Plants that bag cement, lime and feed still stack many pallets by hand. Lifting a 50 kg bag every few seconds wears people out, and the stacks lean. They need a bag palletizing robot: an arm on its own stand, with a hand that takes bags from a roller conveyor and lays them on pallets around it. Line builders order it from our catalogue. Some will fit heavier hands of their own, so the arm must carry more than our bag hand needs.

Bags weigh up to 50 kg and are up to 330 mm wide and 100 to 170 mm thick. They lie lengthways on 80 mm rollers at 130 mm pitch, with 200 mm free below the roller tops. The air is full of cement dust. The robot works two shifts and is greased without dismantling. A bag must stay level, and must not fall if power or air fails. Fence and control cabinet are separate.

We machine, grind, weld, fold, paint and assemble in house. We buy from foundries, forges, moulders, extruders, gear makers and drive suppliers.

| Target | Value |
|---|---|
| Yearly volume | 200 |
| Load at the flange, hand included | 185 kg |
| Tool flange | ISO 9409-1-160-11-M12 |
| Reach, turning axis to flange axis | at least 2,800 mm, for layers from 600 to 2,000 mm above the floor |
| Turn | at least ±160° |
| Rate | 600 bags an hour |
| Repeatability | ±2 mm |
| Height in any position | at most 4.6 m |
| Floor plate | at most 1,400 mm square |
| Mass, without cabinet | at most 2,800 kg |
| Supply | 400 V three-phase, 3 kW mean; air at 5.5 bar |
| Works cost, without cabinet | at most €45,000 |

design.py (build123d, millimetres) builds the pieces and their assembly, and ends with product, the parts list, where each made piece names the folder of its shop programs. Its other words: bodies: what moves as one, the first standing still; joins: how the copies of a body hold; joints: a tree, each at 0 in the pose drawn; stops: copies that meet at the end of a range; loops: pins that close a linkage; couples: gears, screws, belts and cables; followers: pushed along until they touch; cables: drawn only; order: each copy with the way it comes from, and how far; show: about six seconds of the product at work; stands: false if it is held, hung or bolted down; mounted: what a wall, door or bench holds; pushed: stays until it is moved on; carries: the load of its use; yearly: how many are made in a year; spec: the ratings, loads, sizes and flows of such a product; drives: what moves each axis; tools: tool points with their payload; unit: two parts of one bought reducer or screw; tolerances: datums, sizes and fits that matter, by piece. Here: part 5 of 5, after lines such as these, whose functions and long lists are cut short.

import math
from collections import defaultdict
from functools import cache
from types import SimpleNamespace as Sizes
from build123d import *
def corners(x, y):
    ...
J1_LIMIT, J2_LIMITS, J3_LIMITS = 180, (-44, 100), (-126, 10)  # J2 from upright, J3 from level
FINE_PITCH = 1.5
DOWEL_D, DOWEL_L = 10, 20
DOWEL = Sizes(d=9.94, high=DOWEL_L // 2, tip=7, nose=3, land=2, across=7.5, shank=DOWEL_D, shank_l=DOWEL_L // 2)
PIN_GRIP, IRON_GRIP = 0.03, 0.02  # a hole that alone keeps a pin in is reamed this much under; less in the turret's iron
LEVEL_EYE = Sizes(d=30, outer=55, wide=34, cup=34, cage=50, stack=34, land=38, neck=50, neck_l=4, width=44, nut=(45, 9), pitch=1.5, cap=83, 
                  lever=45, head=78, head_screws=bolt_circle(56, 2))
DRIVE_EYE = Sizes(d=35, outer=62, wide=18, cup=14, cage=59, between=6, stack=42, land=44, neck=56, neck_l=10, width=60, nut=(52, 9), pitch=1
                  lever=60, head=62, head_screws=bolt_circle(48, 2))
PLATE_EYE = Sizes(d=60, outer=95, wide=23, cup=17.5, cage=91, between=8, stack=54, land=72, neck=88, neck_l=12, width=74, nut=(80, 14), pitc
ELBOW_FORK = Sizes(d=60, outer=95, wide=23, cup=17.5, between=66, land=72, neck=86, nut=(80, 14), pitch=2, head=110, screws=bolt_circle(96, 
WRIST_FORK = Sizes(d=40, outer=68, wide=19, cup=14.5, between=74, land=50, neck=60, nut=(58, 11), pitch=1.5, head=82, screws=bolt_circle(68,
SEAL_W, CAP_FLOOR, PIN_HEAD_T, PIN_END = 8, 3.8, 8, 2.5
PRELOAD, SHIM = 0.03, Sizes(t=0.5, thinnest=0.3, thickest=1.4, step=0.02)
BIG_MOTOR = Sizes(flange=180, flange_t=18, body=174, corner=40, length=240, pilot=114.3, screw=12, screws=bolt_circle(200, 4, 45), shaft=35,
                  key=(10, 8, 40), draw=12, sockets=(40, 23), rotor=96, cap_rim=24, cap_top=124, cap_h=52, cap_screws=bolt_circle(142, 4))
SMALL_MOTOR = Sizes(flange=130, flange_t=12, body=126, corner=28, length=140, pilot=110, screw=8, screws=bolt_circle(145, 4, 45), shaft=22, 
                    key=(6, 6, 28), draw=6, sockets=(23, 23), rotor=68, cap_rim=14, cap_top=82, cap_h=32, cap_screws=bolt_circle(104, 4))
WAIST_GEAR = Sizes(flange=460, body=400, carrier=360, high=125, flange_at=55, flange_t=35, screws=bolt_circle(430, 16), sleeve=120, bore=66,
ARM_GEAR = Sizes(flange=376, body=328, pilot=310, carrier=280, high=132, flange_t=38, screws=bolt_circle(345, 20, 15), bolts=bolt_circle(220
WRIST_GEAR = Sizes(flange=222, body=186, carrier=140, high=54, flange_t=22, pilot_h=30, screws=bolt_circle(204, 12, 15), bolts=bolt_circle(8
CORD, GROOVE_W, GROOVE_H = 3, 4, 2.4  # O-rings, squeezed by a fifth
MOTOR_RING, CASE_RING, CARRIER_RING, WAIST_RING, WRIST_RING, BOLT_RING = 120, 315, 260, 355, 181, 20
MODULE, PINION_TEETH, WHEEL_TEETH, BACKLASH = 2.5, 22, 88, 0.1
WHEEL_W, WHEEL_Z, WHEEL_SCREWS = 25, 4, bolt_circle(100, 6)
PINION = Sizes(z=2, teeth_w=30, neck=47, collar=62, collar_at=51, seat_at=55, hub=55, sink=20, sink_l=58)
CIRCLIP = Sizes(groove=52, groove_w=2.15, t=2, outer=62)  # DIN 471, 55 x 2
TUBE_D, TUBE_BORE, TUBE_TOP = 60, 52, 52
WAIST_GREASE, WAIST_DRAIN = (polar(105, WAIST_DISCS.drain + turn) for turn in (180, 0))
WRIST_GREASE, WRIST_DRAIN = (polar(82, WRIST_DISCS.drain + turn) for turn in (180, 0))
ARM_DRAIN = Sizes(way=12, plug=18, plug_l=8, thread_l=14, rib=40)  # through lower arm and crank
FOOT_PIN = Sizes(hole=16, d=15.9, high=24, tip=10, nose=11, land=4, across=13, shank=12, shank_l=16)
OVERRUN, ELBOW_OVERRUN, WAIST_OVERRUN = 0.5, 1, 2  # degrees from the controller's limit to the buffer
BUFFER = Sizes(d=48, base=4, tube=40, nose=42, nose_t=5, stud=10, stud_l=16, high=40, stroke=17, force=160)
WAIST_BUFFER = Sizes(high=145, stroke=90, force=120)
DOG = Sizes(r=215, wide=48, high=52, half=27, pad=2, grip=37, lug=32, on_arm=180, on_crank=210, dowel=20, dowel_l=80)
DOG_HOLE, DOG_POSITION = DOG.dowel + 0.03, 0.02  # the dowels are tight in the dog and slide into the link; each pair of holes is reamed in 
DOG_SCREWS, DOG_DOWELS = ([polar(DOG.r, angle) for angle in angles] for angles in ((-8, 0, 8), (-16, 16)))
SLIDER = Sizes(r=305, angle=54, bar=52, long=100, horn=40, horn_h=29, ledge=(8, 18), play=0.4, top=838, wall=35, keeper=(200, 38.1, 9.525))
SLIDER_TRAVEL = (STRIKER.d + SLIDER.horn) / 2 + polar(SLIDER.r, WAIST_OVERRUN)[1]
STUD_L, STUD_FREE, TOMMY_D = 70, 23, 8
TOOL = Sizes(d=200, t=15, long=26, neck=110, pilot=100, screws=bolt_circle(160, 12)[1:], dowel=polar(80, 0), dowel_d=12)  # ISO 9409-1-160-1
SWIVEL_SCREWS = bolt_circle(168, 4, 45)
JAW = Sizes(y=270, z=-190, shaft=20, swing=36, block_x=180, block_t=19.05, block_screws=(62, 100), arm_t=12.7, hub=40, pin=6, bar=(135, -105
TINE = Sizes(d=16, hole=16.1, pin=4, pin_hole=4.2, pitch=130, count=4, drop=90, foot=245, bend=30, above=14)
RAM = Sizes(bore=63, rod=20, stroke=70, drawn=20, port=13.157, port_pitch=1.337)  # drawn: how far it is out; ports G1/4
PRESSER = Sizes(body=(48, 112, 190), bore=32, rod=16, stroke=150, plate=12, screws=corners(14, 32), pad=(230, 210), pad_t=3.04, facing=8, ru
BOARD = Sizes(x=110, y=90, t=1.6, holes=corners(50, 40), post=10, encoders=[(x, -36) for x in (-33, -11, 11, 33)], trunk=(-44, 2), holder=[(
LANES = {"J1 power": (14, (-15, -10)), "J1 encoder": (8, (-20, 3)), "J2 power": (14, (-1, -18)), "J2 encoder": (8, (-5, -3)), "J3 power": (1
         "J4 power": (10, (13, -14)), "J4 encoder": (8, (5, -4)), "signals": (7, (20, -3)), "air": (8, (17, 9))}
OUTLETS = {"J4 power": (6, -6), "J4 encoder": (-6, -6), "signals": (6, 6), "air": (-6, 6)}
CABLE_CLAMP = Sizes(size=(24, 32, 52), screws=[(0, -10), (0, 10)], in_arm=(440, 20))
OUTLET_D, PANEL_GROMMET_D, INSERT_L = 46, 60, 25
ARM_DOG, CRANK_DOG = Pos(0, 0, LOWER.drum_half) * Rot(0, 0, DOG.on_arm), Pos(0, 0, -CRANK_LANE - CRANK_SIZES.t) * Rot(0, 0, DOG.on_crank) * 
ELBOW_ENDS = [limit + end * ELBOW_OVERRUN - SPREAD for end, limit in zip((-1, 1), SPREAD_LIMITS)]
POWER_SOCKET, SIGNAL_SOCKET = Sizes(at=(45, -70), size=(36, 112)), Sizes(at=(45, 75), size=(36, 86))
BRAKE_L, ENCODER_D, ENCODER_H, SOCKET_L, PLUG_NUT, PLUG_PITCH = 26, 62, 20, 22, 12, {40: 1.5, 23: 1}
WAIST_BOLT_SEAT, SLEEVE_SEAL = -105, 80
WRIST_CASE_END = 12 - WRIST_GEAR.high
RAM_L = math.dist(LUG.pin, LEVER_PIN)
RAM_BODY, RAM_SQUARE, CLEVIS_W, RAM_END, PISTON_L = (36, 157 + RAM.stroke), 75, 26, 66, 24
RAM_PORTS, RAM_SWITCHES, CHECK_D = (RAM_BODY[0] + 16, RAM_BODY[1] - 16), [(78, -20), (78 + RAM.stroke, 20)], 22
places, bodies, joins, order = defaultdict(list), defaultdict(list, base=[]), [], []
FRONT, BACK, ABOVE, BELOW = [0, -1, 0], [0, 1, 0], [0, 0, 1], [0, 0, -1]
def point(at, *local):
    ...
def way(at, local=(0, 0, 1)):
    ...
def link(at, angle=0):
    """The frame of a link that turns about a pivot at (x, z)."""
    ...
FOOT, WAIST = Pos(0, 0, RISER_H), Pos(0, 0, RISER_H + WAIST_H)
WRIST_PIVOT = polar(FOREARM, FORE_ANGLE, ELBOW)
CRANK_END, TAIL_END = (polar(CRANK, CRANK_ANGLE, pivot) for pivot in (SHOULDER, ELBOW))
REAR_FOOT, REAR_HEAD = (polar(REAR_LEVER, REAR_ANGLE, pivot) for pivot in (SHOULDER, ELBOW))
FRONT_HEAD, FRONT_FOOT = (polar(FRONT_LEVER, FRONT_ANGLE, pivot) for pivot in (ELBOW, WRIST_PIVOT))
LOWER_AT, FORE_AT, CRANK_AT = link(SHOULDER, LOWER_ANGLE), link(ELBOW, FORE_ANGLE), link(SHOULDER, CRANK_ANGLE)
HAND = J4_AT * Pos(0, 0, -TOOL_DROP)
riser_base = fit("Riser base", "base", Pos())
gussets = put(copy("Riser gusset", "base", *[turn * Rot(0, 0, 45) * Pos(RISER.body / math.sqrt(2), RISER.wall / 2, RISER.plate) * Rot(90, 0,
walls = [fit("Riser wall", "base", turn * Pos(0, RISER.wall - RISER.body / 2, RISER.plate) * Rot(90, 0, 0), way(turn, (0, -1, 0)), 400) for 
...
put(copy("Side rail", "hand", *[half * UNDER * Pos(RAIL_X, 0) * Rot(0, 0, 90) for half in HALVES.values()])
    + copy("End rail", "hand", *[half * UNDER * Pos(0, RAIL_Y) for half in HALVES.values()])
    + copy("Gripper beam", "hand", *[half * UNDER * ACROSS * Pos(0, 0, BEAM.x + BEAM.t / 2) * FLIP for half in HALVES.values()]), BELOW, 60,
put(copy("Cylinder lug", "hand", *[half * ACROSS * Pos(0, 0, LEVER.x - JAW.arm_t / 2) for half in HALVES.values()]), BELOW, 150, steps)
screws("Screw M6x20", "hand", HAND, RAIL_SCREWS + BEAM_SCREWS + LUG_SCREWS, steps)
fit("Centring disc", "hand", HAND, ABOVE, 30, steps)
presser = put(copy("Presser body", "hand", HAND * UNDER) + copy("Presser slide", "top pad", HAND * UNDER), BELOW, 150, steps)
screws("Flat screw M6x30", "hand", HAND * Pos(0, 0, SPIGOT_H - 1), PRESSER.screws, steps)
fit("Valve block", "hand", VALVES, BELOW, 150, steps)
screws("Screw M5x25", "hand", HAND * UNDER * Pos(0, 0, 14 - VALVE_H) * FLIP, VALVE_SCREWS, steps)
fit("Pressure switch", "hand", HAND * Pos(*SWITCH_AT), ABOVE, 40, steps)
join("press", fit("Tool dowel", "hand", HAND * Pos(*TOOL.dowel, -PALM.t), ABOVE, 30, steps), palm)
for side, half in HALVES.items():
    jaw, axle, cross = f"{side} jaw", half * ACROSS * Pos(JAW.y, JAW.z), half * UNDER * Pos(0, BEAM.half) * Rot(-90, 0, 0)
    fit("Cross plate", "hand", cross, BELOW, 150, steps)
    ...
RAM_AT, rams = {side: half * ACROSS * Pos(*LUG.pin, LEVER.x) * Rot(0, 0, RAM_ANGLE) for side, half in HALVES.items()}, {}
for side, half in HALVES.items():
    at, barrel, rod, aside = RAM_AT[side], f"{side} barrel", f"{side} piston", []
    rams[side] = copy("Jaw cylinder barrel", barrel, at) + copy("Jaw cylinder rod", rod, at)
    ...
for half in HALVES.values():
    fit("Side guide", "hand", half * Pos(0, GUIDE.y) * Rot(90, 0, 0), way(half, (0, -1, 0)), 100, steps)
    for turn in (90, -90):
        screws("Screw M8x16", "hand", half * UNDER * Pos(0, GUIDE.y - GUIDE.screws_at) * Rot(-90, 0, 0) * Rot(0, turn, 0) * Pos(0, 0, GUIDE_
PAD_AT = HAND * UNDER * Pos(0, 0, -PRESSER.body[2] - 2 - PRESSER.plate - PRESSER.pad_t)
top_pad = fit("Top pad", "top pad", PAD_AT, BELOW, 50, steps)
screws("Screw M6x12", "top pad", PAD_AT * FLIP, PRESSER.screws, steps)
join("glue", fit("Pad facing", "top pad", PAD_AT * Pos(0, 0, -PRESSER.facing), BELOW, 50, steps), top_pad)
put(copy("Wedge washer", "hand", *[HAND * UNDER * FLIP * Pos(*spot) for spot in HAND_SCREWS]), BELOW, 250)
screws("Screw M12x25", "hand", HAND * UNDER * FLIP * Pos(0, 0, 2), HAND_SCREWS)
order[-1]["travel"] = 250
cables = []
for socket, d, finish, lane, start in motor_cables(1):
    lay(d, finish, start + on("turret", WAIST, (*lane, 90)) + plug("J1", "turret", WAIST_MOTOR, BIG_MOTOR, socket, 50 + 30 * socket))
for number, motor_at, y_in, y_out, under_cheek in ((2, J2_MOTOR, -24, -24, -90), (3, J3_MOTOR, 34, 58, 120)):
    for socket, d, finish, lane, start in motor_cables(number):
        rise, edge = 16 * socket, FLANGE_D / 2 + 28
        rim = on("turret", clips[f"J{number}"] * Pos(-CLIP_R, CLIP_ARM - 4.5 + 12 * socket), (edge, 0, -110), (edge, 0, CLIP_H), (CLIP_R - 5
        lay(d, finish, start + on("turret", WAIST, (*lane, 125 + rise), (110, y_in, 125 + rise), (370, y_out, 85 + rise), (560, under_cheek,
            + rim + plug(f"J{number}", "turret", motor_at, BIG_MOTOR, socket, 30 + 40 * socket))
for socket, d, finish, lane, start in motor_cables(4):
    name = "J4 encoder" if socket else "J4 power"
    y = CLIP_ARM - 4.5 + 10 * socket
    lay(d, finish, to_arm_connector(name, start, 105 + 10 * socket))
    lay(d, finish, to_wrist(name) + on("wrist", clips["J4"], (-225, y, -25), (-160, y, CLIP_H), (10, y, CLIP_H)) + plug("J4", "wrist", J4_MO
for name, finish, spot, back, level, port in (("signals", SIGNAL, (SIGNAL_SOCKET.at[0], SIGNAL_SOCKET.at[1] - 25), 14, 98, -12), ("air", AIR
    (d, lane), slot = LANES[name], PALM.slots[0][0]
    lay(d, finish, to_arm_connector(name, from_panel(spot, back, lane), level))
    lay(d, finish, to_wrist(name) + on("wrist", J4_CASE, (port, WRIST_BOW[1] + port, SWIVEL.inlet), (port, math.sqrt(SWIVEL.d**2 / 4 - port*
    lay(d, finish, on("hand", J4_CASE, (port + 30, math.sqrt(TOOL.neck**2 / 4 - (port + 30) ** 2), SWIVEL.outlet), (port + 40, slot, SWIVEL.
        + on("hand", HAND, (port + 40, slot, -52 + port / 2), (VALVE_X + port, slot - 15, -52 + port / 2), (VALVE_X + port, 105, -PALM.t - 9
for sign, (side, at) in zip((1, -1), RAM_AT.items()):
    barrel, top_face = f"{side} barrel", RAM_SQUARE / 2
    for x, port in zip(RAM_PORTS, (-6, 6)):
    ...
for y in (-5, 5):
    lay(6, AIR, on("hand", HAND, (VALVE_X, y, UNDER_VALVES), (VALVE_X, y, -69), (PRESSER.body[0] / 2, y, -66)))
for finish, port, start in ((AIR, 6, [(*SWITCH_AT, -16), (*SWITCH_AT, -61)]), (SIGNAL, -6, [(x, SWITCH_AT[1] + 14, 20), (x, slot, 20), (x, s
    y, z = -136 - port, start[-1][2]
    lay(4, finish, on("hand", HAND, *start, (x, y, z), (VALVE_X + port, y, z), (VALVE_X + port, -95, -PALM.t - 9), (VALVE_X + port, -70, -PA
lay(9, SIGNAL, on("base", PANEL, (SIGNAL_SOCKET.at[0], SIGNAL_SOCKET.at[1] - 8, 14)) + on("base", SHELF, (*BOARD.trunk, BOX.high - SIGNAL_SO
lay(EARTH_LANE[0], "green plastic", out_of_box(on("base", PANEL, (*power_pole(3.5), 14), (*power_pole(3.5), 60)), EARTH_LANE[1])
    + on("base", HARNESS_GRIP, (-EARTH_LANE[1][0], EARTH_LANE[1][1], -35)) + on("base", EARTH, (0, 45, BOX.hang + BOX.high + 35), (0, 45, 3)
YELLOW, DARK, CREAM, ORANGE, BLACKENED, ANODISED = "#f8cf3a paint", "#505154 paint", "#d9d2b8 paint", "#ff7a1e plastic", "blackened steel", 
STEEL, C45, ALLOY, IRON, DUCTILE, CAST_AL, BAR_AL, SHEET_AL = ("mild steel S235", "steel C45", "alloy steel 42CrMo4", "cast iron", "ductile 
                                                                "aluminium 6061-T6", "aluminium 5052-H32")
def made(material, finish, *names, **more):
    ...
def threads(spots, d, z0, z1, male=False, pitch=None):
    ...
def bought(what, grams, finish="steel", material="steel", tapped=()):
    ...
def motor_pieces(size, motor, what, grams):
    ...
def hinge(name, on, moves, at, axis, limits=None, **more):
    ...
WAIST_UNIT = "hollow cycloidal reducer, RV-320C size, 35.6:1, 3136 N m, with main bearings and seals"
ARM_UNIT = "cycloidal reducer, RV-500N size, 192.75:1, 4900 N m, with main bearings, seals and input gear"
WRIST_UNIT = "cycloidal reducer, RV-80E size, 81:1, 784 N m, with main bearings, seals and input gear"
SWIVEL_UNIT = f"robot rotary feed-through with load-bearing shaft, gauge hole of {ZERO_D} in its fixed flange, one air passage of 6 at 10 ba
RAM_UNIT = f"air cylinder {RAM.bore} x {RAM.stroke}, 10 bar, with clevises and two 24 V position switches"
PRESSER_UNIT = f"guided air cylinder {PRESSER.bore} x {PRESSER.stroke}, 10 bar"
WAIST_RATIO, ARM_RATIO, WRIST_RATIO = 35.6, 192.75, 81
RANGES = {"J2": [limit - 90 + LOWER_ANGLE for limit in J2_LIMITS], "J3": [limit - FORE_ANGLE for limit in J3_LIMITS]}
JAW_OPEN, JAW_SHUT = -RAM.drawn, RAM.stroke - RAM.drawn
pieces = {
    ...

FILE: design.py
    **made(C45, BLACKENED, "Elbow spacer", "Wrist spacer", "Drive cup ring", "Drive cone ring", "Plate cup ring", "Plate cone ring", "Stop dog", "Stop slider", "Slider keeper"),
    **made(C45, BLACKENED, "Rod end", "Fine rod end", "Level cap", "Drive cap", "Elbow cap", "Tool flange", "Elbow sleeve", "Wrist sleeve", "Drive spacer", "Level spacer", "Cable tube", "Jaw lever"),
    **made("case-hardening steel 16MnCr5", "steel", "Waist pinion", "Centre gear"),
    **made("PC-ABS", ORANGE, "Large encoder cap", "Small encoder cap"),
    **made("steel DC01", DARK, "Connector panel", "Battery cover"),
    **made("rubber NBR", "black rubber", "Panel gasket", "Cover gasket", "Pad facing"),
    **made("FR4", "green plastic", "Battery board"),
    **made(BAR_AL, ANODISED, "Gripper plate", "Side rail", "End rail", "Gripper beam", "Cross plate", "Cylinder lug", "Centring disc", "Jaw arm", "Jaw bar"),
    **made(BAR_AL, DARK, "Jaw block"),
    **made(SHEET_AL, ANODISED, "Side guide", "Top pad"),
    **made("stainless steel 304", "stainless steel", "Tine"),
    **{name: {"bought": f"ISO4762 {name.split()[-1]}", "finish": BLACKENED} for name in places if name.startswith("Screw")},  # class 12.9
    **{name: {"bought": f"ISO10642 {name.split()[-1]}", "finish": BLACKENED} for name in places if name.startswith("Flat screw")},
    "Washer M20": {"bought": "ISO7089 M20"},
    "Tool dowel": {"bought": f"ISO2338 {TOOL.dowel_d}x{DOWEL_L}"},
    **{name: bought(f"hardened locating pin, {form} head {pin.d} x {pin.high} with taper nose, shank {pin.shank} m6 x {pin.shank_l}", grams)
       for name, pin, form, grams in (("Foot pin", FOOT_PIN, "round", 46), ("Diamond pin", FOOT_PIN, "diamond", 37), ("Dowel", DOWEL, "diamond", 10))},
    "Dog dowel": bought(f"hardened dowel pin ISO 8734, {DOG.dowel} m6 x {DOG.dowel_l}", 195),
    "Cross pin": bought(f"hardened dowel pin ISO 8734, {JAW.pin} m6 x {JAW.hub}", 9),
    "Rod stud": {"bought": f"ROD M20x{STUD_L}"},
    "Fine rod stud": bought(f"threaded stud DIN 976, M20 x {FINE_PITCH}, {STUD_L} long", 155, tapped=threads([(0, 0)], 20, 0, -STUD_L, male=True, pitch=FINE_PITCH)),
    "Jam nut": {"bought": "ISO4035 M20"},
    "Fine jam nut": {"bought": f"ISO4035 M20x{FINE_PITCH}"},
    "Nut M20": {"bought": "ISO4032 M20"},
    "Wedge washer": bought("pair of wedge-locking washers M12, 13 x 25.4 x 2", 6, "zinc steel"),
    "Circlip": {**bought(f"circlip DIN 471, {PINION.hub} x {CIRCLIP.t}", 12, BLACKENED, "spring steel"), "flexible": True},
    "Inlet nut": {"bought": "ISO4035 M16x1.5"},
    "Spring pin": bought(f"spring pin ISO 8752, {TINE.pin} x 36", 2),
    **{f"{kind} O-ring": {"bought": f"ORING {bore}x{CORD}", "material": "rubber NBR"}
       for kind, bore in (("Motor", MOTOR_RING), ("Case", CASE_RING), ("Carrier", CARRIER_RING), ("Waist", WAIST_RING), ("Wrist", WRIST_RING), ("Bolt", BOLT_RING))},
    **{name: bought(f"single-use crash buffer {BUFFER.d} x {size.high}, folding steel tube with polyurethane nose and M{BUFFER.stud} stud, {size.force} kN over {size.stroke} mm", grams, YELLOW,
                    tapped=threads([(0, 0)], BUFFER.stud, 0, -BUFFER.stud_l, male=True)) for name, size, grams in (("Buffer", BUFFER, 230), ("Waist buffer", WAIST_BUFFER, 610))},
    "Cable clamp": bought("slit cable clamp block for four lines, on a tapped plate", 55, "black rubber", "rubber NBR", threads(CABLE_CLAMP.screws, 5, 0, 14)),
    "Bell mouth": bought(f"push-on bell mouth for {TUBE_D} conduit", 75, "black plastic", "PA6"),
    "Arm connector": bought("keyed modular in-line connector, IP65: 6 poles 500 V 16 A, 12 screened signal poles, one air coupling", 220, "grey plastic", "aluminium"),
    **{name: bought(f"keyed angled plug M{d}, IP67, {poles}", grams, "zinc steel", "zinc", threads([(0, 0)], d, -PLUG_NUT, 0, pitch=PLUG_PITCH[d])) for name, d, poles, grams in (
        ("Power plug M40", 40, "6 poles 630 V 70 A", 280), ("Power plug M23", 23, "6 poles 630 V 28 A", 70), ("Encoder plug", 23, "9 signal poles", 65))},
    "Cable clip": bought("cushioned P-clip 22", 18, "black rubber"),
    "Wrist cable clip": bought("cushioned P-clip 18", 16, "black rubber"),
    "Earth lug": bought("ring terminal M6, 6 mm2", 3, "tin", "copper"),
    "Standoff": {"bought": f"STANDOFF M3x{BOARD.post}"},
    "E-clip": {"bought": "DIN6799 8"},
    **{f"Level bearing {ring}": bought("sealed double-row cylindrical roller bearing SL04 5006-PP, 30 x 55 x 34, static rating 70 kN", grams) for ring, grams in (("outer", 230), ("inner", 100))},
    **{f"Pinion bearing {ring}": bought("ball bearing 61911, 55 x 80 x 13", grams) for ring, grams in (("outer", 130), ("inner", 60))},
    **{f"{kind} bearing {ring}": bought(what, grams) for ring in ("outer", "inner") for kind, what, grams in (
        ("Elbow", "taper roller bearing 32012 X, 60 x 95 x 23", 295),
        ("Wrist", "taper roller bearing 32008 X, 40 x 68 x 19", 135), ("Drive", "taper roller bearing 32007 X, 35 x 62 x 18", 110))},
    **{f"{kind} bearing shim": bought(f"hardened precision shim ring for a {kit.d} shaft, from a set of {SHIM.thinnest} to {SHIM.thickest} in steps of {SHIM.step}", grams)
       for kind, kit, grams in (("Drive", DRIVE_EYE, 1.4), ("Wrist", WRIST_FORK, 1.5), ("Elbow", ELBOW_FORK, 2.3))},
    **{f"{kind} locknut": bought(f"locknut KMK {kit.d // 5}, M{kit.d}x{kit.pitch}, with locking insert and screw", grams, tapped=threads([(0, 0)], kit.d, 0, kit.nut[1], pitch=kit.pitch))
       for kind, kit, grams in (("Level", LEVEL_EYE, 55), ("Drive", DRIVE_EYE, 70), ("Wrist", WRIST_FORK, 110), ("Elbow", ELBOW_FORK, 220))},
    **{f"{kind} seal": bought(f"radial shaft seal {shaft} x {outer} x {SEAL_W}", grams, "black rubber", "rubber NBR") for kind, shaft, outer, grams in (
        ("Tube", TUBE_D, SLEEVE_SEAL, 25), ("Elbow", ELBOW_FORK.land, ELBOW_FORK.outer, 35), ("Wrist", WRIST_FORK.land, WRIST_FORK.outer, 20),
        ("Plate", PLATE_EYE.land, PLATE_EYE.neck, 25), ("Drive", DRIVE_EYE.land, DRIVE_EYE.neck, 12))},
    **motor_pieces("Large", BIG_MOTOR, "AC servo motor 400 V 5.5 kW, 32 N m up to 1640 rpm, 96 N m peak, 4500 rpm at most, with shaft seal, 24 V spring brake of 40 N m, "
                   "and absolute encoder that also reads the winding's thermistor", (17500, 7000, 350, 2400, 300)),
    **motor_pieces("Small", SMALL_MOTOR, "AC servo motor 400 V 1.5 kW, 7 N m up to 2040 rpm, 21 N m peak, 4500 rpm at most, with shaft seal, 24 V spring brake of 9 N m, "
                   "and absolute encoder that also reads the winding's thermistor", (4300, 1700, 120, 900, 250)),
    "Waist reducer case": bought(WAIST_UNIT, 25500, BLACKENED),
    "Waist reducer carrier": bought(WAIST_UNIT, 43700, tapped=threads([WAIST_DRAIN], 10, -WAIST_GEAR.high, 16 - WAIST_GEAR.high)),
    "Waist reducer input": bought(WAIST_UNIT, 5500, tapped=threads(WHEEL_SCREWS, 8, WHEEL_Z, WHEEL_Z - 20)),
    "Arm reducer case": bought(ARM_UNIT, 19000, BLACKENED, tapped=threads(ARM_GEAR.screws, 16, 0, -ARM_GEAR.flange_t)),
    "Arm reducer carrier": bought(ARM_UNIT, 34400),
    "Arm reducer input": bought(ARM_UNIT, 1100),
    "Wrist reducer case": bought(WRIST_UNIT, 6500, BLACKENED, tapped=threads(SWIVEL_SCREWS, 5, WRIST_CASE_END, WRIST_CASE_END + 14) + threads([WRIST_DRAIN], 10, WRIST_CASE_END, WRIST_CASE_END + 16)),
    "Wrist reducer carrier": bought(WRIST_UNIT, 6500, tapped=threads(WRIST_GEAR.bolts, 10, -WRIST_GEAR.high, 26 - WRIST_GEAR.high)),
    "Wrist reducer input": bought(WRIST_UNIT, 450),
    **{f"{kind} reducer bearing": bought(unit, grams) for kind, unit, grams in (("Waist", WAIST_UNIT, 2400), ("Arm", ARM_UNIT, 1900), ("Wrist", WRIST_UNIT, 350))},
    "Swivel stator": bought(SWIVEL_UNIT, 1300, DARK, "aluminium"),
    "Swivel rotor": bought(SWIVEL_UNIT, 4600, "#8a8a92 paint"),
    "Lock washer": bought("toothed lock washer DIN 6798 A, M6", 0.35, "zinc steel"),
    "Grease nipple": bought("grease nipple DIN 71412 A, M6 x 1", 3, "zinc steel", tapped=threads([(0, 0)], 6, 0, -5.5, male=True)),
    "Drain plug": {"bought": "ISO4026 M10x10"},
    "Arm drain plug": bought(f"taper plug DIN 906, M{ARM_DRAIN.plug} x {FINE_PITCH}", 13, "zinc steel", tapped=threads([(0, 0)], ARM_DRAIN.plug, 0, -ARM_DRAIN.plug_l, male=True, pitch=FINE_PITCH)),
    **{f"{kind} grommet": bought(f"slit strain-relief grommet, {ways} cables in a {hole} hole", grams, "black rubber", "rubber NBR")
       for kind, ways, hole, grams in (("Outlet", len(OUTLETS), OUTLET_D, 36), ("Panel", len(LANES) + 1, PANEL_GROMMET_D, 80), ("Tube", len(LANES), TUBE_BORE, 42))},
    "Power socket": bought("keyed modular heavy-duty panel socket, IP65, 500 V, 9 poles of 70 A, 12 of 16 A and earth", 420, "grey plastic", "aluminium", threads(corners(16, POWER_SOCKET.size[1] / 2 + 9), 4, 0, -6)),
    "Signal socket": bought("keyed heavy-duty panel socket, 40 poles, 50 V 10 A", 330, "grey plastic", "aluminium", threads(corners(16, SIGNAL_SOCKET.size[1] / 2 + 9), 4, 0, -6)),
    "Air inlet": bought("push-in bulkhead union for 8 mm hose, M16 x 1.5", 35, "brass", "brass", threads([(0, 0)], 16, 0, 16, male=True, pitch=1.5)),
    "Jaw bush": bought("flanged sintered bronze bush 20 x 26 x 19", 32, "bronze", "bronze"),
    "Jaw cylinder barrel": bought(RAM_UNIT, 1800, ANODISED, "aluminium",
                                  [{"male": False, "d": RAM.port, "pitch": RAM.port_pitch, "from": [x, RAM_SQUARE / 2, 0], "to": [x, RAM_SQUARE / 2 - 12, 0]} for x in RAM_PORTS]),
    "Jaw cylinder rod": bought(RAM_UNIT, 750),
    "Presser body": bought(PRESSER_UNIT, 2200, ANODISED, "aluminium", threads(PRESSER.screws, 6, 0, -16)),
    "Presser slide": bought(PRESSER_UNIT, 1300, tapped=threads(PRESSER.screws, 6, -PRESSER.body[2] - 2 - PRESSER.plate, -PRESSER.body[2] - 2)),
    "Clevis pin": bought("clevis pin 10 x 30 with groove", 22),
    "Cylinder switch": bought(RAM_UNIT, 8, "black plastic", "PA6"),
    "Check valve": bought("pilot-operated check valve G1/4, 10 bar, with push-in ports", 60, "zinc steel", "brass", threads([(0, 0)], RAM.port, 0, -9, male=True, pitch=RAM.port_pitch)),
    "Valve block": bought("valve island with IO-Link node and sensor inputs, three detented 5/2 double-solenoid valves (six coils 24 V 1 W), supply check valve and exhaust throttles", 560, "black plastic", "aluminium"),
    "Pressure switch": bought("air pressure sensor 24 V, 0 to 10 bar, M12 stem with push-in port", 70, BLACKENED, tapped=threads([(0, 0)], 12, 0, -16, male=True)),
}

product = {
    "name": "Four-axis bag palletizing robot",
    "yearly": 200,
    "pieces": pieces,
    "bodies": dict(bodies),
    "joins": joins,
    "joints": [
        hinge("J1", "base", "turret", WAIST, ABOVE, [-J1_LIMIT, J1_LIMIT]),
        {"name": "J1 stop", "type": "slide", "on": "base", "moves": "J1 stop", "at": point(SLIDER_AT, 0, SLIDER.bar / 2, 0), "axis": way(SLIDER_AT, (1, 0, 0)), "range": [-SLIDER_TRAVEL, SLIDER_TRAVEL]},
        # J2 and J3 have their whole ranges only together: the controller keeps the crank 31 to 152 degrees from the lower arm, for a reach of 3150, and the elbow's buffers stand 1 degree beyond.
        hinge("J2", "turret", "lower arm", LOWER_AT, BACK, RANGES["J2"], after={"J3": 20}),
        hinge("J3", "turret", "crank", CRANK_AT, FRONT, RANGES["J3"], after={"J2": 34}),
        hinge("elbow", "lower arm", "forearm", FORE_AT, FRONT, ELBOW_ENDS),
        hinge("crank pin", "crank", "drive rod", link(CRANK_END), FRONT),
        hinge("plate pivot", "lower arm", "elbow plate", FORE_AT, FRONT),
        hinge("rear rod foot", "turret", "rear rod", link(REAR_FOOT), FRONT),
        hinge("wrist pivot", "forearm", "wrist", link(WRIST_PIVOT), FRONT),
        hinge("front rod head", "elbow plate", "front rod", link(FRONT_HEAD), FRONT),
        hinge("J4", "wrist", "hand", HAND, ABOVE, [-360, 360]),
        hinge("J1 input", "turret", "J1 input", WAIST, ABOVE),
        hinge("J1 rotor", "turret", "J1 rotor", WAIST_MOTOR, ABOVE),
        hinge("J2 rotor", "turret", "J2 rotor", J2_MOTOR, BACK),
        hinge("J3 rotor", "turret", "J3 rotor", J3_MOTOR, FRONT),
        hinge("J4 rotor", "wrist", "J4 rotor", J4_MOTOR, ABOVE),
        *[hinge(f"{side} jaw", "hand", f"{side} jaw", half * Pos(0, JAW.y, JAW.z), way(half, (-1, 0, 0))) for side, half in HALVES.items()],
        *[hinge(f"{side} barrel", "hand", f"{side} barrel", at, way(at)) for side, at in RAM_AT.items()],
        *[{"name": f"{side} grip", "type": "slide", "on": f"{side} barrel", "moves": f"{side} piston", "at": point(at), "axis": way(at, (1, 0, 0)), "range": [JAW_OPEN, JAW_SHUT]} for side, at in RAM_AT.items()],
        {"name": "press", "type": "slide", "on": "hand", "moves": "top pad", "at": point(PAD_AT), "axis": BELOW, "range": [0, PRESSER.stroke]},
    ],
    "stops": [
        *[{"joint": "J1 stop", "at": end * SLIDER_TRAVEL, "between": [buffer, pedestal]} for end, buffer in zip((-1, 1), buffers["J1"])],
        *[{"joint": axis, "at": limit + end * OVERRUN, "between": [buffer, turret]} for axis in RANGES for end, limit, buffer in zip((-1, 1), RANGES[axis], buffers[axis][::-1])],
        *[{"joint": "elbow", "at": turn, "between": [buffer, forearm]} for turn, buffer in zip(ELBOW_ENDS, buffers["elbow"])],
    ],
    "followers": [{"joint": "J1 stop", "between": [slider, striker], "pushed": True}],
    "loops": [
        {"between": ["drive rod", "forearm"], "at": point(link(TAIL_END)), "axis": FRONT},
        {"between": ["rear rod", "elbow plate"], "at": point(link(REAR_HEAD)), "axis": FRONT},
        {"between": ["front rod", "wrist"], "at": point(link(FRONT_FOOT)), "axis": FRONT},
        *[{"between": [f"{side} piston", f"{side} jaw"], "at": point(at, RAM_L, 0, 0), "axis": way(at)} for side, at in RAM_AT.items()],
    ],
    "couples": [
        {"follows": "J1 input", "drive": "J1", "ratio": WAIST_RATIO - 1, "between": [waist_input, waist_carrier], "unit": True},
        {"follows": "J1 rotor", "drive": "J1 input", "ratio": -WHEEL_TEETH / PINION_TEETH, "between": [pinion, centre_gear]},
        *[{"follows": f"{axis} rotor", "drive": axis, "ratio": ratio, "between": reducers[axis], "unit": True} for axis, ratio in (("J2", ARM_RATIO), ("J3", ARM_RATIO), ("J4", WRIST_RATIO))],
    ],
    # Torques: motor x ratio x 0.8, or what the reducer bears if that is less. With 185 kg and its arm level, J2 holds 4740 N m and J3 3080; their brakes hold 7700.
    # In its work, a 50 kg bag in the gripper, J2 holds 3730 N m at full reach, which leaves the rest of its rated torque for the cycle.
    # The speeds are top speeds: J2 and J3 give their rated torque up to 51 degrees a second and 5.5 kW beyond, so the controller slows a full load at full reach.
    # There it also ramps for 0.7 s at least, which keeps the moment on the J1 bearing under its 20.6 kN m.
    "drives": [
        {"joint": "J1", "by": motors["J1"], "rated": 3136, "peak": 7840, "speed": 140, "brake": True},
        {"joint": "J2", "by": motors["J2"], "rated": 4900, "peak": 12250, "speed": 140, "brake": True},
        {"joint": "J3", "by": motors["J3"], "rated": 4900, "peak": 12250, "speed": 140, "brake": True},
        {"joint": "J4", "by": motors["J4"], "rated": 450, "peak": 1350, "speed": 305, "brake": True},
        *[{"joint": f"{side} grip", "by": pair, "rated": 1450, "peak": 1710, "speed": 250} for side, pair in rams.items()],
        {"joint": "press", "by": presser, "rated": 375, "peak": 440, "speed": 400},
    ],
    "tools": [{"on": tool_flange, "at": point(HAND), "payload_kg": 185}],  # the gripper is part of these 185 kg, not extra
    "carries": [{"on": [f"Tine-{k + 1}" for k in range(len(places["Tine"]))], "newtons": 500}],

    # Supply and stop circuit. The controller stands in a cabinet of its own and reaches the two sockets under the deck.
    #   400 V three-phase, 40 A, through two contactors in series to four servo drives:
    #     J1, J2, J3: 25 A rated, 65 A peak; power socket, cables of 14 (4 x 4 mm2, brake pair 2 x 1 mm2, screened), plugs M40
    #     J4: 6 A rated, 16 A peak; power socket, cable of 10 (4 x 1.5 mm2, brake pair 2 x 0.75 mm2, screened), arm connector, plug M23
    #   24 V 6 A brake supply, one output of each drive: 1.1 A on J1 to J3 and 0.6 A on J4, on the brake pairs
    #   5 V 1.5 A from the drives: signal socket, trunk cable, battery board, one cable of 8 (supply, battery and data pairs) to each encoder
    #     each encoder reads its motor's thermistor and sends the temperature with its count
    #   4.5 V from three AA cells on the board, behind the battery cover, keeps the encoders' count, 0.2 mA
    #   24 V 2 A field supply and IO-Link: signal socket, cable of 7 (5 x 0.5 mm2), arm connector, five of the slip ring's six ways, the valve block's node;
    #     this drives the six coils, and reads the four cylinder switches and the pressure switch
    #   Air, 5.5 bar: inlet, hose of 8, arm connector, swivel, valve block, hoses of 6 to both ends of each cylinder, hose of 4 to the pressure switch
    #   Earth: power socket to a screw of its own in the pedestal, and a core in each motor cable
    #   The two-channel stop buttons (cabinet, pendant) and the gate switch brake the axes by their drives, and then drop both contactors and the brake supply.
    #   The detented valves stay as they are, and the check valves in the jaw cylinders' ports keep the bag if the air or a hose fails.
    # The cell's fence, which is not drawn, guards the arms and jaws. Nor is the braided sleeve that the harness wears wherever it flexes
    "cables": cables,
    "order": order,
    "show": [
        {"move": {"J2": 6, "J3": -10, "rear grip": JAW_OPEN, "front grip": JAW_OPEN}, "seconds": 0.8},
        {"move": {"rear grip": JAW_SHUT, "front grip": JAW_SHUT, "press": PRESSER.stroke}, "seconds": 0.5},
        {"move": {"J2": -5, "J3": 25}, "seconds": 0.8},
        {"move": {"J1": -80, "J4": 80}, "seconds": 1.2},
        {"move": {"J2": 35, "J3": -15}, "seconds": 0.9},
        {"move": {"rear grip": JAW_OPEN, "front grip": JAW_OPEN, "press": 0}, "seconds": 0.5},
        {"move": {"J1": 0, "J2": 0, "J3": 0, "J4": 0, "rear grip": 0, "front grip": 0}, "seconds": 1.4},
    ],
    "tolerances": {name: {"features": [{"at": point(at, *spot, z), "d": d, "size": "H7", "position": DOG_POSITION} for spot in DOG_DOWELS]} for name, at, z, d in (
        ("Stop dog", Pos(), DOG.high / 2, DOG.dowel - PIN_GRIP), ("Lower arm", ARM_DOG, -DOG.dowel / 2, DOG_HOLE), ("Crank", CRANK_DOG, -DOG.dowel / 2, DOG_HOLE))},
    "stands": False,
    "mounted": [riser_base],  # by eight M24 floor anchors
    "spec": {
        "grams": 1_600_000 + 44_000 + 650_000,
        "volts": 400,
        "watts": 3000,
        "loads": [{"on": tool_flange, "newtons": 1815, "way": BELOW, "at": point(HAND)}],
        "mates": [[tool_flange, "PCD 160"]],
    },
}
